**Steerable wooden toy flatbed truck**

**Who and why**
- For children from three years who play on the floor at home or in nursery school.
- Push-along trucks that only run straight have to be lifted round every corner. Ours should steer.

**What it must do**
- The hand that pushes the truck also steers it, from above.
- Turn round within a circle of 0.75 m, measured over the whole truck.
- Carry two passengers that a child can take out and put back without tools. They stay in at a sudden stop from 1.5 m/s.
- Carry blocks or sand: at least 0.35 litre, and up to 20 N.
- Run quietly on hard floors and leave no marks.
- Pull our existing trailers. Their flat drawbar is 10 mm thick, with an upright 10 mm eye and a nose of 12 mm radius. It drops on from above, swivels freely, and lies with its underside 35 mm above the floor.

**Limits**
- Fits a carton space of 280 x 155 x 220 mm (length, width, height), wheels straight or turned.
- Mass at most 950 g.
- The body is visibly wooden. No metal anywhere.

**Loads**
- A child leans on it with 100 N and pushes forward with 90 N.
- A fall puts 250 N on one front wheel.
- EN 71 applies. Whatever can be gripped bears a pull of 90 N and a twist of 0.34 N m.
- Dry indoor use, with hands on every outside edge.

**Volume and cost**
- 5,000 a year, in batches.
- Making cost up to 25 euro, with tooling spread over three years.

---

## What the brief settles

The pushing hand must steer, so the control is worked from above and has to take 100 N down, 90 N forward and a 90 N pull. The fall is the hardest case: 250 N at one wheel, well off the centre line. With metal ruled out, every shaft and joint is wood, plastic or glue, and their diameters follow from the loads.

## Turning inside 0.75 m

The wheelbase is 107 mm. At 25° of lock the turning centre lies 107 / tan 25° = 229 mm beside the truck. The bumper's outer corner, 169 mm ahead of the rear axle and 65 mm off centre, then sweeps a radius of √(294² + 169²) = 340 mm, a circle of 0.68 m. At 20° the circle would be 0.79 m, too large.

| Choice | Option | Verdict |
|---|---|---|
| Steering | Whole front axle turns on an upright column | Chosen: one moving beam, 1:1 |
| | Two steered stub axles and a tie rod | More moving pieces and joints; loses on cost |
| | Fixed axles | Must be lifted or skidded round |
| Passengers | Side by side | Chosen: 124 mm wide body |
| | One behind the other | Needs a longer cab, and the column stands on the centre line where they would sit |
| Tyres | Thin solid rubber on a large rim | Chosen: light, with a simple core |
| | Hollow rubber | Must be stretched off its core |
| | Bare wooden wheels | Noisy on hard floors |

A swinging axle needs room. Each wheel moves 53 x sin 25° = 22 mm forward or back. The bumper therefore has two pockets 10 mm deep in its back, and the tyre stays 2.8 mm clear of their bottoms. The cab sides are bevelled inside the wheel arch: at full lock the tyre stands 58 mm high where the arch's edge is only 54 mm up. The deck is at 66 mm, 6 mm above the tyres.

The axle itself makes the stop, lying flat against flared walls of a trench in the chassis.

## A column that survives a fall

The column runs from the axle through chassis, cab floor and roof to a 41 mm knob. Its bearings are far apart. With levers taken from the lower end of the chassis' bore, the forward push loads the roof's upper edge with 90 x 152 / 115 = 119 N.

A blow of 250 N at 53 mm gives 13.3 N m where the column leaves the axle.

- A 9.9 mm column would see 13,250 / 95 = 139 MPa, against about 105 MPa for beech.
- At 13.9 mm it sees 13,250 / 264 = 50 MPa.

So the column is 13.9 mm up to the top of the cab floor, then tapers to 9.9 mm for the roof and the knob. At the roof, 90 N at the knob's top, 37 mm above the roof, gives 3,330 / 95 = 35 MPa.

The knob clears the roof by 2 mm, so a leaning hand loads the column and wheels and does not rub. A nylon washer between axle and chassis carries the body. Glue and a 3 mm beech pin hold the column in both axle and knob. A twist of 0.34 N m puts 340 / 9.9 = 34 N on each side of a pin, about 5 MPa.

## Wheels on wooden pins

Each wheel turns on its own fixed beech pin, so inner and outer wheels run at different speeds in a curve. The pin is 9.9 mm thick and glued 18 mm deep. At the axle's face it sees 250 x 21 / 95 = 55 MPa, and breaks at about 480 N.

The 20,000 wheels a year pay for moulds. The rim is a polypropylene spool with thin walls. Its flanges hold the solid tyre sideways. They are 48 mm across, which leaves 6 mm of rubber over them; with 37 mm flanges and thicker tyres the four wheels would be 61 g heavier.

## Passengers that stay in

Each figure stands 10 mm deep in a socket with 1 mm of play. The part of its foot in the socket measures 26.5 mm corner to corner, more than the 26 mm socket, so a leaning figure wedges. Headroom is 6 mm, less than the socket's depth, so it cannot jump straight out. A child raises it about 4 mm, tips it forward and draws it through the open windscreen.

## Bed and trailer

Cab and bumper take 92 mm of length and the hitch 24 mm, so the 280 mm carton leaves at most 164 mm for the bed. I make it 134 mm long. It measures 126 x 108 mm inside, with 32 mm of wall above its floor: 0.44 litre. Its walls are finger-jointed at the tail and pinned to the cab in front.

The hitch tongue's top lies 35 mm above the floor, where the drawbar needs it. An 8 mm peg stands 15 mm above it. A 90 N pull at the peg's tip gives 1,350 / 50 = 27 MPa.

## Making 5,000 a year

| Pieces | Material | Process | What it asks |
|---|---|---|---|
| Chassis, axles, hitch, seats, bumper, grille bar | Beech | Sawn from planed strip, routed or drilled in jigs | Bores square to faces; stock cutter radii |
| Roof, cab floor, cab back, cross bar | Beech | Sawn, drilled in jigs; edges of roof and cross bar routed | Constant section |
| Cab sides, bed walls | Beech | Routed | Inside corners larger than the cutter; fingers cut with the board on edge |
| Bed floor | Beech plywood, 9 mm | Sanded to thickness, cut to outline, drilled | Thickness held closely |
| Column, knob, axle pins, figures | Beech | Turned | Grain along the axis |
| Rims | Polypropylene | Injection moulded, with slides | Walls near 2 mm, draft |
| Tyres | Natural rubber | Compression moulded | Solid: no undercut in the bore |

Wooden pieces are drum-sanded and varnished, with glue faces and bearings masked. The figures' heads are painted.

Bought parts are the M14 nylon washer, 24 fluted dowels, four 3 mm pins, the hitch peg and a 10 mm dowel that locates the rear axle and ends 8 mm below it.

## Closing it up in order

1. Glue the cab: one side, then floor, back and roof, then the other side and the seats.
2. Glue the bed, pin it to the cab, and set both on the chassis.
3. Add bumper, grille bar, cross bar, rear axle and hitch.
4. Glue and pin the column into the front axle on the bench and let it set, so that no glue reaches the bearings. Slip on the washer, pass the column up through the truck, and fix the knob.
5. Press the tyres onto the rims and glue the pins in through the wheels, against a shim that sets 0.6 mm of end play.
6. Glue the heads on the figures and seat them.

## Verdict against the brief

- **Steered by the pushing hand; 0.75 m circle:** met, 0.68 m.
- **Carton space:** met. 250 mm long, 195 mm high, and 140 mm wide over the tyres at full lock.
- **Mass, 950 g:** not shown yet; about 920 g by estimate, still to be weighed. With 37 mm rims under thicker tyres and a chassis 40 mm wide it would be 1,021 g. The 48 mm rims save 61 g, and the chassis, 30 mm wide, saves 41 g: 1,021 - 61 - 41 = 919 g. The solid tyres are about 28 cm³ each, some 134 g together. Beech 4% denser than reckoned would use up the 30 g left, so a truck in the densest beech we would buy must be weighed before release, and its boards thinned if it is over.
- **Bed volume:** met, 0.44 litre. **20 N in the bed:** to be tested.
- **Passengers out without tools:** met by geometry. **Staying in at a stop:** to be tested.
- **Quiet, no marks:** to be tested.
- **Trailer:** met. The 8 mm peg fits the 10 mm eye, at the right height, and the drawbar's nose passes the tailboard with 1 mm to spare.
- **Wooden body, no metal:** met. Only the wheels show plastic and rubber, apart from the washer's edge seen from below.
- **100 N lean, 90 N push:** missed, because the tail can lift, as noted below. Strength is not settled either. The push alone gives the column 35 MPa at the roof; with the lean at the knob's rim as well it is (3,330 + 100 x 20.5) / 95 = 57 MPa. In the knob, the fore-and-aft pin hole leaves the column about 50 mm³ of section modulus: (90 x 25 + 100 x 20.5) / 50 = 86 MPa if the glued neck gives no help. That is close to beech's 105 MPa with a hole in the stressed fibres, so the pin should be turned crosswise and the joint tested.
- **250 N on a front wheel:** bending is within strength, at 55 MPa in the axle pin. Splitting round the glued sockets is to be tested, and so are the rim's thin flanges.
- **90 N pull, 0.34 N m twist:** met by calculation at the knob's pin (6 and 5 MPa), the wheel pins' glue (90 / 404 = 0.2 MPa), the glue of the figures' necks (90 / 273 = 0.3 MPa) and the hitch peg (27 MPa). Tyres, bed walls and the other outside pieces are to be tested.
- **Rest of EN 71, and edges:** to be tested. The edges that hands meet most are chamfered or rounded by 1 mm or more; the other wooden edges are broken by drum-sanding.
- **25 euro:** not costed. The single steered beam, one wheel for all four corners and bought dowels serve it; the linkage will add to it.

One weak spot I do not accept: The knob stands over the front axle, so a hand that leans hard and pushes can lift the tail, and a child can fall with the truck. The knob must go lower and behind the cab, on a linkage, with a skid under the bumper to catch the nose: both placed and sized for 100 N down and 90 N forward with the wheels stopped, with at least 0.35 litre of bed left and the whole truck still within 950 g.

Weak spots I accept:
- Moulding draft opens the wheel's bore from 0.4 to 0.7 mm of play, so a wheel can rock about 1.3°.
- The bed floor's plywood must be within about 0.1 mm of 9 mm, or the bed pins miss their holes. Stock sheet varies more, so thicker sheet must be sanded down to 9 mm.
- Varnishing pieces singly costs masking work.

The model that follows still has the high knob and no skid. I hold back its release for that: the tipping can hurt a child.

design.py (build123d, millimetres) builds the pieces and their assembly, and ends with product, the parts list, where each made piece names the folder of its shop programs. Its other words: bodies: what moves as one, the first standing still; joins: how the copies of a body hold; joints: a tree, each at 0 in the pose drawn; stops: copies that meet at the end of a range; rolls: how it runs on the floor; order: each copy with the way it comes from, and how far; show: about six seconds of the product at work; along: threaded on before the wire is fixed; carries: the load of its use; yearly: how many are made in a year; spec: the ratings, loads, sizes and flows of such a product; turn: leaves its place by turning.

FILE: design.py
"""Steerable wooden flatbed truck. x runs forward from the back of the cab, z up from the floor."""
from math import cos, radians, sqrt, tan

from build123d import *


# Body
WIDTH = 124
DECK = 66  # top of the chassis, underside of cab and bed
BOARD = 10
INSIDE = WIDTH - 2 * BOARD
EDGE = 1  # chamfer on edges that a hand meets
GLUE = 0.1  # play of a glued round seat: off a turned shank, or on the hole for a bought plain dowel
GLUE_ROOM = 1  # under the end of a glued dowel or shank
FIT = 0.2  # play in a glued housing

# Dowels
DOWEL_D, DOWEL_L = 5, 20
FACE_DEPTH = 7  # dowel hole in the face of a board
END_DEPTH = DOWEL_L - FACE_DEPTH + GLUE_ROOM  # its mate
STOUT_D, STOUT_L = 6, 25  # dowels of bumper and hitch
STOUT_DEPTH = 12
STOUT_MATE = STOUT_L - STOUT_DEPTH + GLUE_ROOM
CROSS_D, CROSS_L, CROSS_LEAD = 3, 20, 0.5  # pins of the column and the bed sides
CROSS_HOLE = CROSS_D + GLUE
FLUTES, FLUTE_R = 12, 0.4

# Cab; heights are above the deck
CAB_L, CAB_H = 76, 92
RAKE, RAKE_Z = 15, 25  # lean of the windscreen pillar, and where it starts
PILLAR, RAKE_R, CORNER_R = 12, 30, 2
ARCH_X, ARCH_R, ARCH_DROP = 36, 45, 20
BEVEL_X, BEVEL_TOP, BEVEL_R = 46, 4, 35  # inside the arch, 2 clear of the tyre at full lock
WINDOW_X, WINDOW_SILL, WINDOW_TOP = 14.5, 33, 79.5
STEP_X, STEP_Z, STEP_R = 30.5, 45, 2.5
WINDOW_R, WINDOW_EDGE = 9, 1.5
ROOF_L = 58
FLOOR_DOWELS_X = (16, 60)
ROOF_DOWELS_X = (14, 44)
BACK_DOWELS_Z = (26, 66)
SIDE_DOWELS = [*[(x, BOARD / 2) for x in FLOOR_DOWELS_X], *[(BOARD / 2, z) for z in BACK_DOWELS_Z],
               *[(x, CAB_H - BOARD / 2) for x in ROOF_DOWELS_X]]
GRILLE_H, GRILLE_R, GRILLE_END_R = 22, 4, 2
GRILLE_DOWELS_Y = (-32, 32)
BUMPER_T, BUMPER_W, BUMPER_H, BUMPER_R, BUMPER_BACK_R = 16, 130, 28, 4, 2
POCKET_Y, POCKET_W, POCKET_H = 40, 32, 20  # in the back of the bumper, for the tyre at full lock
POCKET_DEPTH, POCKET_R = 10, 7

# Seats and figures
SEAT, SEAT_H, SEAT_R = 43, 12.5, 5
SOCKET_D = 26
SOCKET_DEPTH, SOCKET_EDGE = 10, 0.5  # a figure that leans wedges in it
FIGURE_X, FIGURE_Y = 34, (INSIDE - SEAT) / 2
FIGURE_Z = DECK + BOARD + SEAT_H - SOCKET_DEPTH
FIGURE_D, FIGURE_H, FIGURE_R = 25, 40, 2
FOOT_R = 1
SWING_X, SWING_Z, SWING = 57.5, 85, 50  # a figure is raised and tipped forward out of its seat about this point
HEAD_D, HEAD_FLAT = 24.5, 10
TENON_D, TENON_L, TENON_HOLE = 8, 12, 13  # the neck
HEAD_RISE = sqrt(HEAD_D**2 - HEAD_FLAT**2) / 2  # centre of the head above the shoulders

# Bed
BED_L, BED_H, BED_T = 134, 41, 8
BED_FLOOR_T = 9  # beech plywood, as thick as the lowest finger is high
FINGER = (BED_H - BED_FLOOR_T) / 4
SIDE_REBATE = 4
TAIL_REBATE = 2
GROOVE_W, GROOVE_DEPTH = 3, 1
BED_PIN_Z = 34  # ties the front end of each bed side to the cab

# Chassis and hitch
CHASSIS_REAR, CHASSIS_W, CHASSIS_H = -120, 30, 31
CHASSIS_Z = DECK - CHASSIS_H
GRILLE_Z = CHASSIS_Z + BUMPER_H
BED_DOWELS_X, CAB_DOWELS_X = (-89, -24), (10, 54)
END_DOWELS_Y = (-8, 8)
BAR_W, BAR_H = 120, 20
HITCH_REAR, HITCH_W, HITCH_T, HITCH_CORNER = -158, 30, 15, 10
HITCH_L = 70
HITCH_DOWELS_X = (-111, -99)
PEG_X, PEG_D = -147, 8
PEG_L = 30  # glued right through the hitch

# Axles and steering
FRONT_X, REAR_X = 30, -77
AXLE, AXLE_L = 20, 64
STUB_D, STUB_Z, STUB_LEAD = 10, 12, 1.5  # dowel through the rear axle
STUB_L = 40
FRONT_AXLE_W = 24
COLUMN_D = 10
PIVOT_D, PIVOT_TAPER = 14, 10  # the column is stouter below the seats, where a blow on one wheel bends it
BEARING_D, PIVOT_BEARING_D = 10.4, 14.4  # in the roof, and in cab floor and chassis
WASHER_BORE, WASHER_D, WASHER_T = 15, 28, 2.5  # nylon washer M14
LOCK = 25  # each way
TRENCH_W = 30  # at its waist, round the washer
KNOB_D, KNOB_H, KNOB_DOME, KNOB_R = 41, 35, 4, 2.5
NECK_D, NECK_H = 23, 17
KNOB_GAP = 2
KNOB_GRIP = 24  # length of the column in the knob
KNOB_BORE = KNOB_GRIP + GLUE_ROOM
KNOB_PIN_Z = 10  # the pin sets the gap over the roof
KNOB_Z = DECK + CAB_H + KNOB_GAP

# Wheels
TYRE_D, TYRE_W, TRACK = 60, 24, 106
AXLE_Z = TYRE_D / 2
COLUMN_Z = AXLE_Z - AXLE / 2
HOUSING = AXLE_Z + AXLE / 2 - CHASSIS_Z  # how far the axles reach into the chassis
TRENCH_DEPTH = HOUSING + WASHER_T
TREAD_W = 19
RING_D, RING_STEP = 50, 0.4  # step round the sidewall
STRETCH = 1  # the tyre's bore is drawn as moulded, this much under the rim
ZIGZAGS, ZIGZAG_PITCH, ZIGZAG_WAVES = 5, 3.5, 40
ZIGZAG_W, ZIGZAG_SWING, ZIGZAG_DEPTH = 1.3, 1, 0.6
ZIGZAG_DRAFT = 25  # of the flanks
NOTCHES, NOTCH_W, NOTCH_L, NOTCH_H = 64, 1, 4, 3.3
RIM_D, LIP_W, LIP_H = 48, 2.5, 1
WELL_D, WELL_DEPTH, WELL_TAPER = 21.5, 6, 0.5
RIM_R = 0.5
RIM_WALL, ROOT_R, DRAFT = 2, 1, 1.5
BAND_D, BAND_W = 45, 19  # the tyre's middle lies between the rim's flanges
RIM_LEAD = 1.5  # the tyre is pressed on over the inner flange
HUB_BORE, END_PLAY = 10.3, 0.6  # runs on the waxed pin
HUB_LAND, HUB_DRAFT = 4, 0.5  # straight length of the bore, under the middle of the tread
HUB_END = (TRACK - AXLE_L - END_PLAY) / 2  # from the middle of the wheel
PIN_D, PIN_DEPTH = 10, 18  # glued in against a shim that sets the end play
PIN_HOLE = PIN_DEPTH + 2 * GLUE_ROOM
GLUE_RINGS_Z, GLUE_RING_W, GLUE_RING_DEPTH = (4, 9), 2, 0.5  # carry the glue into the hole
PIN_L = PIN_DEPTH + END_PLAY + HUB_END + TYRE_W / 2 - WELL_DEPTH
CAP_D, CAP_H, CAP_DOME, CAP_R = 13, 6, 2, 1.5

ON_FLOOR = (Align.CENTER, Align.CENTER, Align.MIN)
FROM_REAR = (Align.MIN, Align.CENTER, Align.MIN)
UP, DOWN, AHEAD, ASTERN = (0, 0, 1), (0, 0, -1), (1, 0, 0), (-1, 0, 0)
LEFT, RIGHT = (0, 1, 0), (0, -1, 0)
SIDES = (-1, 1)


def drill(mouths, facing, d, depth):
    """Holes in a face of the piece being built."""
    # Blind holes are drawn without the drill's point
    with Locations(*[Plane(mouth, z_dir=facing) for mouth in mouths]):
        Hole(d / 2, depth)


def corners(sketch, *points):
    return [sketch.vertices().sort_by_distance(point)[0] for point in points]


def raked(z, inset=0):
    """The point at height z on the pillar's front edge, or on a line that far behind it."""
    return CAB_L - (z - RAKE_Z) * tan(radians(RAKE)) - inset / cos(radians(RAKE)), z


def make_chassis():
    with BuildPart() as chassis:
        with Locations((CHASSIS_REAR, 0)):
            Box(CAB_L - CHASSIS_REAR, CHASSIS_W, CHASSIS_H, align=FROM_REAR)
        fillet(edges().filter_by(Axis.Z), CORNER_R)
        chamfer(edges().group_by(Axis.Z)[0], EDGE)
        with Locations((REAR_X, 0)):  # housing of the rear axle
            Box(AXLE + FIT, CHASSIS_W, HOUSING, align=ON_FLOOR, mode=Mode.SUBTRACT)
        with Locations((FRONT_X, 0)):  # trench in which the front axle swings
            Box(TRENCH_W, CHASSIS_W, TRENCH_DEPTH, align=ON_FLOOR, mode=Mode.SUBTRACT)
            for s in SIDES:  # at full lock the axle lies flat against two of the flared walls
                Box(FRONT_AXLE_W, AXLE_L, TRENCH_DEPTH, rotation=(0, 0, s * LOCK), align=ON_FLOOR, mode=Mode.SUBTRACT)
            Hole(PIVOT_BEARING_D / 2)
        drill([(REAR_X, 0, 0)], DOWN, STUB_D + GLUE, STUB_Z + STUB_L - CHASSIS_Z + GLUE_ROOM)
        drill([(x, 0, 0) for x in HITCH_DOWELS_X], DOWN, STOUT_D, STOUT_MATE)
        drill([(x, 0, CHASSIS_H) for x in BED_DOWELS_X + CAB_DOWELS_X], UP, DOWEL_D, END_DEPTH)
        drill([(CHASSIS_REAR, y, CHASSIS_H - BAR_H / 2) for y in END_DOWELS_Y], ASTERN, DOWEL_D, END_DEPTH)
        drill([(CAB_L, y, BUMPER_H / 2) for y in END_DOWELS_Y], AHEAD, STOUT_D, STOUT_MATE)
    return chassis.part


def make_cab_side_left():
    """Lies on its outer face; y is the height above the deck."""
    toe = (ARCH_X + sqrt(ARCH_R**2 - (ARCH_R - ARCH_DROP) ** 2), -ARCH_DROP)
    pane = [(STEP_X, WINDOW_SILL), raked(WINDOW_SILL, PILLAR), raked(WINDOW_TOP, PILLAR),
            (WINDOW_X, WINDOW_TOP), (WINDOW_X, STEP_Z)]
    with BuildPart() as side:
        with BuildSketch() as outline:
            with BuildLine():
                Polyline(toe, (CAB_L, -ARCH_DROP), raked(RAKE_Z), raked(CAB_H), (0, CAB_H), (0, 0), (ARCH_X, 0))
                RadiusArc((ARCH_X, 0), toe, ARCH_R)
            make_face()
            fillet(corners(outline, raked(CAB_H), (0, CAB_H), (0, 0)), CORNER_R)
            fillet(corners(outline, raked(RAKE_Z)), RAKE_R)
        extrude(amount=BOARD)
        chamfer(edges().filter_by(Plane.XY), EDGE)
        with BuildSketch() as window:
            Polygon(*pane, (STEP_X, STEP_Z), align=None)
            fillet(corners(window, *pane), WINDOW_R)
            fillet(corners(window, (STEP_X, STEP_Z)), STEP_R)
        extrude(amount=BOARD, mode=Mode.SUBTRACT)
        chamfer([e for f in faces().filter_by(Axis.Z) for e in f.inner_wires()[0].edges()], WINDOW_EDGE)
        with Locations((BEVEL_X, BEVEL_TOP - BEVEL_R)):
            Cone(BEVEL_R - BOARD, BEVEL_R, BOARD, align=ON_FLOOR, mode=Mode.SUBTRACT)
        drill([(x, z, BOARD) for x, z in SIDE_DOWELS], UP, DOWEL_D, FACE_DEPTH)
        drill([(0, BED_PIN_Z, BED_T / 2)], ASTERN, CROSS_HOLE, CROSS_L / 2 + GLUE_ROOM)
    return side.part


def make_cab_side_right():
    return mirror(make_cab_side_left(), Plane.XZ)


def make_cab_floor():
    with BuildPart() as floor:
        Box(CAB_L, INSIDE, BOARD, align=FROM_REAR)
        drill([(FRONT_X, 0, BOARD)], UP, PIVOT_BEARING_D, BOARD)
        drill([(x, 0, 0) for x in CAB_DOWELS_X], DOWN, DOWEL_D, FACE_DEPTH)
        drill([(CAB_L, y, BOARD / 2) for y in GRILLE_DOWELS_Y], AHEAD, DOWEL_D, END_DEPTH)
        for s in SIDES:
            drill([(x, s * INSIDE / 2, BOARD / 2) for x in FLOOR_DOWELS_X], (0, s, 0), DOWEL_D, END_DEPTH)
    return floor.part


def make_cab_back():
    with BuildPart() as back:
        Box(BOARD, INSIDE, CAB_H - 2 * BOARD, align=FROM_REAR)
        for s in SIDES:
            drill([(BOARD / 2, s * INSIDE / 2, z - BOARD) for z in BACK_DOWELS_Z], (0, s, 0), DOWEL_D, END_DEPTH)
    return back.part


def make_roof():
    with BuildPart() as roof:
        Box(ROOF_L, INSIDE, BOARD, align=FROM_REAR)
        brow = edges().group_by(Axis.Z)[0].sort_by(Axis.X)[-1]
        chamfer([*edges().group_by(Axis.Z)[-1], brow], EDGE)
        drill([(FRONT_X, 0, BOARD)], UP, BEARING_D, BOARD)
        for s in SIDES:
            drill([(x, s * INSIDE / 2, BOARD / 2) for x in ROOF_DOWELS_X], (0, s, 0), DOWEL_D, END_DEPTH)
    return roof.part


def make_grille_bar():
    with BuildPart() as bar:
        Box(BOARD, WIDTH, GRILLE_H, align=FROM_REAR)
        fillet(edges().group_by(Axis.Z)[-1].sort_by(Axis.X)[-1], GRILLE_R)
        with BuildSketch():
            Rectangle(BOARD, WIDTH, align=FROM_REAR[:2])
            fillet(vertices().group_by(Axis.X)[-1], GRILLE_END_R)
        extrude(amount=GRILLE_H, mode=Mode.INTERSECT)
        with BuildSketch(Plane.YZ):
            Rectangle(WIDTH, GRILLE_H, align=ON_FLOOR[1:])
            fillet(vertices().group_by(Axis.Y)[-1], GRILLE_END_R)
        extrude(amount=BOARD, mode=Mode.INTERSECT)
        chamfer(faces().sort_by(Axis.X)[0].edges(), EDGE)
        drill([(0, y, DECK + BOARD / 2 - GRILLE_Z) for y in GRILLE_DOWELS_Y], ASTERN, DOWEL_D, FACE_DEPTH)
    return bar.part


def make_bumper():
    with BuildPart() as bumper:
        Box(BUMPER_T, BUMPER_W, BUMPER_H, align=FROM_REAR)
        fillet(edges() - edges().group_by(Axis.X)[0], BUMPER_R)
        fillet(faces().sort_by(Axis.X)[0].edges(), BUMPER_BACK_R)
        with BuildSketch(Plane.YZ), Locations([(s * POCKET_Y, 0) for s in SIDES]):
            RectangleRounded(POCKET_W, 2 * POCKET_H, POCKET_R)
        extrude(amount=POCKET_DEPTH, mode=Mode.SUBTRACT)
        drill([(0, y, BUMPER_H / 2) for y in END_DOWELS_Y], ASTERN, STOUT_D, STOUT_DEPTH)
    return bumper.part


def make_seat():
    with BuildPart() as seat:
        Box(SEAT, SEAT, SEAT_H, align=FROM_REAR)
        fillet(edges().group_by(Axis.Z)[-1].sort_by(Axis.X)[-1], SEAT_R)
        chamfer(edges().filter_by(Plane.XZ), EDGE)
        drill([(FIGURE_X - BOARD, 0, SEAT_H)], UP, SOCKET_D, SOCKET_DEPTH)
        chamfer(faces().sort_by(Axis.Z)[-1].inner_wires()[0].edges(), SOCKET_EDGE)
    return seat.part


def make_bed_side_right():
    """The origin is its outer, lower, rear corner."""
    with BuildPart() as side:
        Box(BED_L, BED_T, BED_H, align=Align.MIN)
        inner_top = edges().group_by(Axis.Z)[-1].sort_by(Axis.Y)[-1]
        chamfer([*edges().filter_by(Axis.X).group_by(Axis.Y)[0], inner_top], EDGE)
        with BuildSketch():
            Rectangle(BED_L, BED_T, align=Align.MIN)
            chamfer(vertices().group_by(Axis.Y)[0], EDGE)
        extrude(amount=BED_H, mode=Mode.INTERSECT)
        with BuildSketch(Plane.YZ):  # plank groove, and rebate for the floor
            with Locations((0, (BED_H - GROOVE_W) / 2)):
                Rectangle(GROOVE_DEPTH, GROOVE_W, align=Align.MIN)
            with Locations((BED_T - SIDE_REBATE, 0)):
                Rectangle(SIDE_REBATE, BED_FLOOR_T, align=Align.MIN)
        extrude(amount=BED_L, mode=Mode.SUBTRACT)
        with BuildSketch(Plane.XZ):  # gaps for the tailboard's fingers
            Rectangle(BED_T - TAIL_REBATE, BED_FLOOR_T, align=Align.MIN)
            with Locations([(0, BED_FLOOR_T + k * FINGER) for k in (1, 3)]):
                Rectangle(BED_T, FINGER, align=Align.MIN)
        extrude(amount=-BED_T, mode=Mode.SUBTRACT)
        drill([(BED_L, BED_T / 2, BED_PIN_Z)], AHEAD, CROSS_HOLE, CROSS_L / 2 + GLUE_ROOM)
    return side.part


def make_bed_side_left():
    return mirror(make_bed_side_right(), Plane.XZ)


def make_tailboard():
    with BuildPart() as board:
        Box(BED_T, WIDTH, BED_H, align=FROM_REAR)
        inner_foot = edges().group_by(Axis.Z)[0].sort_by(Axis.X)[-1:]
        chamfer(edges().filter_by(Plane.XY) - inner_foot, EDGE)
        with BuildSketch():
            Rectangle(BED_T, WIDTH, align=FROM_REAR[:2])
            chamfer(vertices().group_by(Axis.X)[0], EDGE)
        extrude(amount=BED_H, mode=Mode.INTERSECT)
        with BuildSketch(Plane.XY.offset(BED_H / 2)):  # the plank groove runs on round both corners
            Rectangle(BED_T, WIDTH, align=FROM_REAR[:2])
            with Locations((GROOVE_DEPTH, 0)):
                Rectangle(BED_T, WIDTH - 2 * GROOVE_DEPTH, align=FROM_REAR[:2], mode=Mode.SUBTRACT)
        extrude(amount=GROOVE_W / 2, both=True, mode=Mode.SUBTRACT)
        with Locations((BED_T - TAIL_REBATE, 0)):  # rebate for the floor
            Box(TAIL_REBATE, WIDTH, BED_FLOOR_T, align=FROM_REAR, mode=Mode.SUBTRACT)
        with Locations([(0, s * (WIDTH - BED_T) / 2, BED_FLOOR_T + k * FINGER) for s in SIDES for k in (0, 2)]):
            Box(BED_T, BED_T, FINGER, align=FROM_REAR, mode=Mode.SUBTRACT)
    return board.part


def make_bed_floor():
    """The origin is under the middle of its front edge."""
    with BuildPart() as floor:
        Box(BED_L - BED_T + TAIL_REBATE, WIDTH - 2 * (BED_T - SIDE_REBATE), BED_FLOOR_T,
            align=(Align.MAX, Align.CENTER, Align.MIN))
        drill([(x, 0, 0) for x in BED_DOWELS_X], DOWN, DOWEL_D, FACE_DEPTH)
    return floor.part


def make_cross_bar():
    with BuildPart() as bar:
        Box(BOARD, BAR_W, BAR_H, align=FROM_REAR)
        fillet(edges().filter_by(Axis.X), CORNER_R)
        chamfer(edges().filter_by(Plane.YZ), EDGE)
        drill([(BOARD, y, BAR_H / 2) for y in END_DOWELS_Y], AHEAD, DOWEL_D, FACE_DEPTH)
    return bar.part


def make_hitch():
    with BuildPart() as hitch:
        with BuildSketch():
            Rectangle(HITCH_L, HITCH_W, align=FROM_REAR[:2])
            chamfer(vertices().group_by(Axis.X)[0], HITCH_CORNER)
        extrude(amount=HITCH_T)
        chamfer(edges().filter_by(Plane.XY), EDGE)
        drill([(PEG_X - HITCH_REAR, 0, HITCH_T)], UP, PEG_D + GLUE, HITCH_T)
        drill([(x - HITCH_REAR, 0, HITCH_T) for x in HITCH_DOWELS_X], UP, STOUT_D, STOUT_DEPTH)
    return hitch.part


def axle_beam(width, bore):
    with BuildPart() as beam:
        Box(width, AXLE_L, AXLE)
        chamfer(edges().group_by(Axis.Z)[0], EDGE)
        Hole(bore / 2)
        for s in SIDES:
            drill([(0, s * AXLE_L / 2, 0)], (0, s, 0), PIN_D, PIN_HOLE)
    return beam.part


def make_rear_axle():
    return axle_beam(AXLE, STUB_D + GLUE)


def make_front_axle():
    with BuildPart() as axle:
        add(axle_beam(FRONT_AXLE_W, PIVOT_D))
        drill([(FRONT_AXLE_W / 2, 0, 0)], AHEAD, CROSS_HOLE, FRONT_AXLE_W)
    return axle.part


def make_column():
    """Its foot lies flush with the underside of the axle."""
    pivot, shaft = (PIVOT_D - GLUE) / 2, (COLUMN_D - GLUE) / 2
    floor, top = DECK + BOARD - COLUMN_Z, KNOB_Z + KNOB_GRIP - COLUMN_Z
    with BuildPart() as column:
        with BuildSketch(Plane.XZ) as half:
            Polygon((0, 0), (pivot, 0), (pivot, floor), (shaft, floor + PIVOT_TAPER), (shaft, top), (0, top), align=None)
            chamfer(corners(half, (pivot, 0), (shaft, top)), EDGE)
        revolve()
        drill([(pivot, 0, z - COLUMN_Z) for z in (AXLE_Z, KNOB_Z + KNOB_PIN_Z)], AHEAD, CROSS_HOLE, PIVOT_D)
    return column.part


def mushroom(stem_d, stem_h, d, h, dome):
    """Half section of a stem with a chamfered foot under a domed head."""
    r, crown_r = stem_d / 2, (d**2 / 4 + dome**2) / (2 * dome)
    with BuildSketch() as half:
        with BuildLine():
            Polyline((0, h), (0, 0), (r - EDGE, 0), (r, EDGE), (r, stem_h), (d / 2, stem_h), (d / 2, h - dome))
            RadiusArc((0, h), (d / 2, h - dome), crown_r)
        make_face()
    return half.sketch


def make_knob():
    with BuildPart() as knob:
        with BuildSketch(Plane.XZ):
            add(mushroom(NECK_D, NECK_H, KNOB_D, KNOB_H, KNOB_DOME))
            fillet(vertices().group_by(Axis.X)[-1], KNOB_R)
        revolve()
        drill([(0, 0, 0)], DOWN, COLUMN_D, KNOB_BORE)
        drill([(NECK_D / 2, 0, KNOB_PIN_Z)], AHEAD, CROSS_HOLE, CROSS_L + GLUE_ROOM)
    return knob.part

def make_axle_pin():
    with BuildPart() as pin:
        with BuildSketch(Plane.XZ):
            add(mushroom(PIN_D - GLUE, PIN_L, CAP_D, PIN_L + CAP_H, CAP_DOME))
            fillet(vertices().group_by(Axis.X)[-1].sort_by(Axis.Y)[-1], CAP_R)
            with Locations([((PIN_D - GLUE) / 2, z) for z in GLUE_RINGS_Z]):
                Rectangle(2 * GLUE_RING_DEPTH, GLUE_RING_W, mode=Mode.SUBTRACT)
        revolve()
    return pin.part

def make_figure_body():
    with BuildPart() as body:
        Cylinder(FIGURE_D / 2, FIGURE_H, align=ON_FLOOR)
        fillet(edges().sort_by(Axis.Z)[-1], FIGURE_R)
        fillet(edges().sort_by(Axis.Z)[0], FOOT_R)
        Cylinder((TENON_D - GLUE) / 2, FIGURE_H + TENON_L, align=ON_FLOOR)
        chamfer(edges().sort_by(Axis.Z)[-1], EDGE)
    return body.part


def make_head():
    with BuildPart() as head:
        with Locations((0, 0, HEAD_RISE)):
            Sphere(HEAD_D / 2)
        split(bisect_by=Plane.XY)
        drill([(0, 0, 0)], DOWN, TENON_D, TENON_HOLE)
    return head.part


def make_rim():
    """A spool, closed on both faces: two flanges and a web on the hub. z points outward from the middle of the wheel."""
    r, face, slope = RIM_D / 2, TYRE_W / 2, tan(radians(DRAFT))
    dish, floor, band = face - LIP_H, face - WELL_DEPTH, BAND_W / 2
    lip, well, hub = r - LIP_W, WELL_D / 2, HUB_BORE / 2 + RIM_WALL
    web, tip = RIM_WALL / 2, RIM_WALL / 2 - (BAND_D / 2 - hub) * slope
    outer = [(r, face), (lip, face), (lip - WELL_TAPER, dish), (well, dish), (well - WELL_TAPER, floor)]
    bore = [(HUB_BORE / 2 + (abs(z) - HUB_LAND / 2) * tan(radians(HUB_DRAFT)), z)
            for z in (floor, HUB_LAND / 2, -HUB_LAND / 2, -HUB_END)]
    inner = [(hub + (HUB_END - dish) * slope, -dish), (lip - WELL_TAPER, -dish), (lip, -face)]
    # Under the tyre
    roots = [(hub, RIM_WALL - dish), (hub, -web)]
    edge = [(BAND_D / 2, -tip), (BAND_D / 2, tip)]
    back = [(hub, web), (hub, floor - RIM_WALL - (well - hub) * slope),
            (well - WELL_TAPER + RIM_WALL, floor - RIM_WALL), (well + RIM_WALL, dish - RIM_WALL)]
    with BuildPart() as rim:
        with BuildSketch(Plane.XZ) as half:
            Polygon(*outer, *bore, (hub, -HUB_END), *inner, (r, -face), (r, -band), *roots, *edge, *back, (r, band),
                    align=None)
            fillet(corners(half, *outer[:-1], *inner[1:], *edge), RIM_R)
            fillet(corners(half, outer[-1], inner[0], *roots, *back), ROOT_R)
            fillet(corners(half, (r, -face)), RIM_LEAD)
        revolve()
    return rim.part


def zigzag():
    """Half a turn of one tread groove."""
    mouth = ZIGZAG_W + 2 * ZIGZAG_DEPTH * tan(radians(ZIGZAG_DRAFT))
    with BuildPart() as groove:
        for k in range(ZIGZAG_WAVES + 1):
            with BuildSketch(Plane.XZ.rotated((0, 0, k * 180 / ZIGZAG_WAVES))):
                with Locations((TYRE_D / 2, (-1) ** k * ZIGZAG_SWING / 2)):
                    Trapezoid(mouth, 2 * ZIGZAG_DEPTH, 90 - ZIGZAG_DRAFT, rotation=90)
        loft(ruled=True)
    return groove.part


def make_tyre():
    """Solid, with a rebate on each side for the rim's flanges."""
    r, bore, rebate, wall = TYRE_D / 2, (BAND_D - STRETCH) / 2, (RIM_D - STRETCH) / 2, TYRE_W / 2
    band = [(bore, BAND_W / 2), (rebate, BAND_W / 2)]
    with BuildPart() as tyre:
        with BuildSketch(Plane.XZ) as half:
            with BuildLine():
                Polyline((r, TREAD_W / 2), (r, 0), (bore, 0), *band, (rebate, wall - RING_STEP),
                         (RING_D / 2 - RING_STEP, wall - RING_STEP), (RING_D / 2, wall))
                TangentArc((RING_D / 2, wall), (r, TREAD_W / 2), tangent=(1, 0))
            make_face()
            fillet(corners(half, *band), RIM_R)
            mirror(about=Plane.XZ)
        revolve()
        with BuildPart(mode=Mode.PRIVATE) as notches:  # one in each shoulder
            with BuildSketch(Plane.XZ):
                Polygon((r - NOTCH_L, wall), (r + NOTCH_L, wall - 2 * NOTCH_H), (r + NOTCH_L, wall), align=None)
                mirror(about=Plane.XZ)
            extrude(amount=NOTCH_W / 2, both=True)
        with PolarLocations(0, NOTCHES, start_angle=180 / NOTCHES):
            add(notches.part, mode=Mode.SUBTRACT)
        groove = zigzag()
        with Locations([(0, 0, (k - (ZIGZAGS - 1) / 2) * ZIGZAG_PITCH) for k in range(ZIGZAGS)]), PolarLocations(0, 2):
            add(groove, mode=Mode.SUBTRACT)
    return tyre.part


def make_washer():
    with BuildPart() as washer:
        Cylinder(WASHER_D / 2, WASHER_T, align=ON_FLOOR)
        Hole(WASHER_BORE / 2)
    return washer.part


def make_dowel(d, length, lead=EDGE, fluted=False):
    with BuildPart() as dowel:
        Cylinder(d / 2, length)
        chamfer(edges().filter_by(GeomType.CIRCLE), lead)
        if fluted:
            with PolarLocations(d / 2, FLUTES, start_angle=180 / FLUTES):
                Hole(FLUTE_R)
    return dowel.part


def pointing(origin, way, further=0):
    return Plane(origin, z_dir=way).offset(further).location


# Each dowel: where it crosses its joint, the way it stands out, the piece that it is set in, and the piece put on it
DOWELS = [
    *[((x, s * INSIDE / 2, DECK + z), (0, s, 0), ("Cab floor-1", "Cab back-1", "Roof-1")[k // 2], side)
      for s, side in zip(SIDES, ("Cab side right-1", "Cab side left-1")) for k, (x, z) in enumerate(SIDE_DOWELS)],
    *[((CAB_L, y, DECK + BOARD / 2), AHEAD, "Cab floor-1", "Grille bar-1") for y in GRILLE_DOWELS_Y],
    *[((x, 0, DECK), UP, "Chassis-1", "Cab floor-1") for x in CAB_DOWELS_X],
    *[((x, 0, DECK), UP, "Chassis-1", "Bed floor-1") for x in BED_DOWELS_X],
    *[((CHASSIS_REAR, y, DECK - BAR_H / 2), ASTERN, "Chassis-1", "Cross bar-1") for y in END_DOWELS_Y],
]
STOUT_DOWELS = [
    *[((CAB_L, y, CHASSIS_Z + BUMPER_H / 2), AHEAD, "Chassis-1", "Bumper-1") for y in END_DOWELS_Y],
    *[((x, 0, CHASSIS_Z), DOWN, "Chassis-1", "Hitch-1") for x in HITCH_DOWELS_X],
]
# Each wheel: its number, name, x and side, its axle, and the body that carries it
WHEELS = [(1, "front right wheel", FRONT_X, -1, "Front axle-1", "steering"),
          (2, "front left wheel", FRONT_X, 1, "Front axle-1", "steering"),
          (3, "rear right wheel", REAR_X, -1, "Rear axle-1", "truck"),
          (4, "rear left wheel", REAR_X, 1, "Rear axle-1", "truck")]

if __name__ == "__main__":
    seat, body, head = make_seat(), make_figure_body(), make_head()
    rim, tyre, pin = make_rim(), make_tyre(), make_axle_pin()
    dowel, stout = make_dowel(DOWEL_D, DOWEL_L, fluted=True), make_dowel(STOUT_D, STOUT_L, fluted=True)
    cross_pin = make_dowel(CROSS_D, CROSS_L, CROSS_LEAD)
    hubs = [pointing((x, s * TRACK / 2, AXLE_Z), (0, s, 0)) for _, _, x, s, _, _ in WHEELS]
    assembly = Compound(children=[
        Location((0, 0, CHASSIS_Z)) * make_chassis(),  # Chassis-1
        Location((0, WIDTH / 2, DECK), (90, 0, 0)) * make_cab_side_left(),  # Cab side left-1
        Location((0, -WIDTH / 2, DECK), (-90, 0, 0)) * make_cab_side_right(),  # Cab side right-1
        Location((0, 0, DECK)) * make_cab_floor(),  # Cab floor-1
        Location((0, 0, DECK + BOARD)) * make_cab_back(),  # Cab back-1
        Location((0, 0, DECK + CAB_H - BOARD)) * make_roof(),  # Roof-1
        Location((CAB_L, 0, GRILLE_Z)) * make_grille_bar(),  # Grille bar-1
        Location((CAB_L, 0, CHASSIS_Z)) * make_bumper(),  # Bumper-1
        *[Location((BOARD, s * FIGURE_Y, DECK + BOARD)) * seat for s in SIDES],  # Seat
        Location((-BED_L, WIDTH / 2, DECK)) * make_bed_side_left(),  # Bed side left-1
        Location((-BED_L, -WIDTH / 2, DECK)) * make_bed_side_right(),  # Bed side right-1
        Location((-BED_L, 0, DECK)) * make_tailboard(),  # Tailboard-1
        Location((0, 0, DECK)) * make_bed_floor(),  # Bed floor-1
        Location((CHASSIS_REAR - BOARD, 0, DECK - BAR_H)) * make_cross_bar(),  # Cross bar-1
        Location((HITCH_REAR, 0, CHASSIS_Z - HITCH_T)) * make_hitch(),  # Hitch-1
        Location((PEG_X, 0, CHASSIS_Z - HITCH_T + PEG_L / 2)) * make_dowel(PEG_D, PEG_L),  # Hitch peg-1
        Location((REAR_X, 0, AXLE_Z)) * make_rear_axle(),  # Rear axle-1
        Location((REAR_X, 0, STUB_Z + STUB_L / 2)) * make_dowel(STUB_D, STUB_L, STUB_LEAD),  # Axle dowel-1
        Location((FRONT_X, 0, AXLE_Z)) * make_front_axle(),  # Front axle-1
        Location((FRONT_X, 0, AXLE_Z + AXLE / 2)) * make_washer(),  # Washer-1
        Location((FRONT_X, 0, COLUMN_Z)) * make_column(),  # Column-1
        Location((FRONT_X, 0, KNOB_Z), 180) * make_knob(),  # Knob-1
        pointing((FRONT_X - NECK_D / 2, 0, KNOB_Z + KNOB_PIN_Z), AHEAD, CROSS_L / 2) * cross_pin,  # Cross pin-1
        pointing((FRONT_X, 0, AXLE_Z), ASTERN) * cross_pin,  # Cross pin-2
        *[pointing((0, s * (WIDTH - BED_T) / 2, DECK + BED_PIN_Z), ASTERN) * cross_pin for s in SIDES],  # Bed pin
        *[hub * rim for hub in hubs],  # Rim
        *[hub * tyre for hub in hubs],  # Tyre
        *[hub * Location((0, 0, (AXLE_L - TRACK) / 2 - PIN_DEPTH)) * pin for hub in hubs],  # Axle pin
        *[Location((FIGURE_X, s * FIGURE_Y, FIGURE_Z)) * body for s in SIDES],  # Figure body
        Location((FIGURE_X, -FIGURE_Y, FIGURE_Z + FIGURE_H)) * head,  # Red head-1
        Location((FIGURE_X, FIGURE_Y, FIGURE_Z + FIGURE_H)) * head,  # Blue head-1
        *[pointing(at, way, FACE_DEPTH - DOWEL_L / 2) * dowel for at, way, _, _ in DOWELS],  # Dowel
        *[pointing(at, way, STOUT_DEPTH - STOUT_L / 2) * stout for at, way, _, _ in STOUT_DOWELS],  # Stout dowel
    ])


def wooden(name, material="beech"):
    return {"folder": name.lower().replace(" ", "_"), "material": material, "finish": "beech"}


def bought_dowel(d, length, kind):
    return {"bought": f"wood dowel {d} x {length}, beech, {kind}", "material": "beech", "finish": "beech"}


def glued(copy, *others):
    return [[copy, other, "glue"] for other in others]


def put(way, travel, *copies):
    return {"put": copies, "from": way, "travel": travel}


def put_dowels(way, side=None):
    """The dowels that stand out this way; they come from there, or from the side given."""
    return put(side or way, DOWEL_L, *[f"Dowel-{n}" for n, row in enumerate(DOWELS, 1) if row[1] == way])


product = {
    "name": "Steerable wooden flatbed truck",
    "yearly": 5000,
    "pieces": {
        **{name: wooden(name) for name in (
            "Chassis", "Cab side left", "Cab side right", "Cab floor", "Cab back", "Roof", "Grille bar", "Bumper",
            "Seat", "Bed side left", "Bed side right", "Tailboard", "Cross bar", "Hitch", "Rear axle", "Front axle",
            "Column", "Knob", "Axle pin", "Figure body")},
        "Bed floor": wooden("Bed floor", "plywood"),
        "Red head": {"folder": "head", "material": "beech", "finish": "#c81e14 paint"},
        "Blue head": {"folder": "head", "material": "beech", "finish": "#0a56a8 paint"},
        "Rim": {"folder": "rim", "material": "PP", "finish": "#d8101c plastic"},
        "Tyre": {"folder": "tyre", "material": "rubber NR", "finish": "black rubber"},
        "Washer": {"bought": "NYLON M14"},
        "Dowel": bought_dowel(DOWEL_D, DOWEL_L, "fluted"),
        "Stout dowel": bought_dowel(STOUT_D, STOUT_L, "fluted"),
        "Cross pin": bought_dowel(CROSS_D, CROSS_L, "plain"),
        "Bed pin": bought_dowel(CROSS_D, CROSS_L, "plain"),
        "Hitch peg": bought_dowel(PEG_D, PEG_L, "plain"),
        "Axle dowel": bought_dowel(STUB_D, STUB_L, "plain"),
    },
    "bodies": {
        "truck": ["Chassis-1"],
        "steering": ["Knob-1", "Column-1", "Front axle-1", "Cross pin-1", "Cross pin-2", "Axle pin-1", "Axle pin-2"],
        **{wheel: [f"Rim-{n}", f"Tyre-{n}"] for n, wheel, *_ in WHEELS},
    },
    "joins": [
        *glued("Chassis-1", "Cab floor-1", "Bed floor-1", "Bumper-1", "Cross bar-1", "Hitch-1", "Rear axle-1"),
        *glued("Cab side left-1", "Cab floor-1", "Cab back-1", "Roof-1", "Grille bar-1", "Bumper-1"),
        *glued("Cab side right-1", "Cab floor-1", "Cab back-1", "Roof-1", "Grille bar-1", "Bumper-1"),
        *glued("Cab floor-1", "Cab back-1", "Seat-1", "Seat-2", "Grille bar-1"),
        *glued("Roof-1", "Cab back-1"),
        *glued("Grille bar-1", "Bumper-1"),
        *glued("Bed floor-1", "Bed side left-1", "Bed side right-1", "Tailboard-1", "Cross bar-1"),
        *glued("Tailboard-1", "Bed side left-1", "Bed side right-1"),
        *glued("Bed floor-1", "Cab floor-1"),
        *glued("Bed side right-1", "Cab side right-1"),
        *glued("Bed side left-1", "Cab side left-1"),
        *glued("Bed pin-1", "Bed side right-1", "Cab side right-1"),
        *glued("Bed pin-2", "Bed side left-1", "Cab side left-1"),
        *glued("Hitch peg-1", "Hitch-1"),
        *glued("Axle dowel-1", "Rear axle-1", "Chassis-1"),
        *glued("Column-1", "Knob-1", "Front axle-1"),
        *glued("Cross pin-1", "Knob-1", "Column-1"),
        *glued("Cross pin-2", "Front axle-1", "Column-1"),
        *glued("Red head-1", "Figure body-1"),
        *glued("Blue head-1", "Figure body-2"),
        *[[f"Figure body-{n}", f"Seat-{n}", "rests"] for n in (1, 2)],
        *[[f"Axle pin-{n}", axle, "glue"] for n, _, _, _, axle, _ in WHEELS],
        *[[f"Tyre-{n}", f"Rim-{n}", "press"] for n, *_ in WHEELS],  # stretched on over the inner flange
        *[[f"Dowel-{n}", copy, "glue"] for n, row in enumerate(DOWELS, 1) for copy in row[2:]],
        *[[f"Stout dowel-{n}", copy, "glue"] for n, row in enumerate(STOUT_DOWELS, 1) for copy in row[2:]],
    ],
    "joints": [
        # 0 is straight ahead
        {"name": "steer", "type": "hinge", "on": "truck", "moves": "steering",
         "at": [FRONT_X, 0, AXLE_Z], "axis": UP, "range": [-LOCK, LOCK]},
        *[{"name": wheel, "type": "hinge", "on": carrier, "moves": wheel, "at": [x, s * TRACK / 2, AXLE_Z], "axis": LEFT}
          for _, wheel, x, s, _, carrier in WHEELS],
    ],
    "stops": [{"joint": "steer", "at": s * LOCK, "between": ["Front axle-1", "Chassis-1"]} for s in SIDES],
    "rolls": {"along": AHEAD, "wheels": [[wheel, f"Tyre-{n}"] for n, wheel, *_ in WHEELS]},
    "order": [
        {"group": "cab", "steps": [
            {"put": ["Cab side right-1"]}, put_dowels(RIGHT, LEFT),
            *[put(LEFT, 20, copy) for copy in ("Cab floor-1", "Cab back-1", "Roof-1")],
            put_dowels(LEFT), put(LEFT, 20, "Cab side left-1"),
            {"put": ["Seat-1", "Seat-2"], "path": [[0, 0, SEAT_H], [CAB_L, 0, 0]]}]},
        {"group": "bed", "steps": [
            {"put": ["Bed floor-1"]}, put(RIGHT, 20, "Bed side right-1"), put(LEFT, 20, "Bed side left-1"),
            put(ASTERN, 20, "Tailboard-1")]},
        {"group": "body", "steps": [
            {"put": ["@cab"]}, put(ASTERN, 20, "Bed pin-1", "Bed pin-2"), put(ASTERN, 30, "@bed")]},
        {"put": ["Chassis-1"]},
        put_dowels(UP), put(UP, 40, "@body"),
        put(AHEAD, 30, "Stout dowel-1", "Stout dowel-2"), put(AHEAD, 30, "Bumper-1"),
        put_dowels(AHEAD), put(AHEAD, 30, "Grille bar-1"),
        put_dowels(ASTERN), put(ASTERN, 30, "Cross bar-1"),
        put(DOWN, 20, "Rear axle-1"), put(DOWN, 40, "Axle dowel-1"),
        put(DOWN, 40, "Stout dowel-3", "Stout dowel-4"),
        {"group": "hitch", "steps": [{"put": ["Hitch-1"]}, put(UP, 20, "Hitch peg-1")]},
        put(DOWN, 45, "@hitch"),
        # The axle is glued and pinned on the bench and left to set, so that no glue reaches washer or bearings
        {"group": "column", "steps": [
            {"put": ["Front axle-1"]}, put(UP, 30, "Column-1"), put(AHEAD, 30, "Cross pin-2"), put(UP, 150, "Washer-1")]},
        put(DOWN, 170, "@column"), put(UP, 30, "Knob-1"), put(ASTERN, 30, "Cross pin-1"),
        *[step for n, wheel, _, s, _, _ in WHEELS for step in (
            {"group": wheel, "steps": [{"put": [f"Rim-{n}"]}, put((0, -s, 0), 40, f"Tyre-{n}")]},
            put((0, s, 0), 40, f"@{wheel}"), put((0, s, 0), 60, f"Axle pin-{n}"))],
        *[step for n, copy in ((1, "Red head-1"), (2, "Blue head-1")) for step in (
            {"group": f"figure {n}", "steps": [{"put": [f"Figure body-{n}"]}, put(UP, 20, copy)]},
            {**put(AHEAD, CAB_L, f"@figure {n}"), "turn": {"at": [SWING_X, 0, SWING_Z], "axis": LEFT, "angle": SWING}})],
    ],
    "show": [
        {"move": {"roll": 150}, "seconds": 1.5},
        {"move": {"steer": LOCK}, "seconds": 0.8},
        {"move": {"steer": -LOCK}, "seconds": 1.4},
        {"move": {"steer": 0}, "seconds": 0.8},
        {"move": {"roll": 0}, "seconds": 1.5},
    ],
    "carries": [{"on": ["Bed floor-1"], "newtons": 20}, {"on": ["Knob-1"], "newtons": 100}],
    "spec": {
        "size": [250, 130, 195],
        "loads": [{"on": "Knob-1", "newtons": 90, "way": UP}, {"on": "Axle pin-1", "newtons": 90, "way": RIGHT},
                  {"on": "Hitch peg-1", "newtons": 90, "way": ASTERN}, {"joint": "steer", "newton_metres": 0.34},
                  {"on": "Knob-1", "newtons": 90, "way": AHEAD},
                  {"on": "Axle pin-1", "newtons": 250, "way": UP, "at": [FRONT_X, -TRACK / 2, AXLE_Z]},
                  {"on": "Bed side right-1", "newtons": 90, "way": RIGHT, "at": [-BED_T, BED_T - WIDTH / 2, DECK + BED_PIN_Z]}],
    },
}
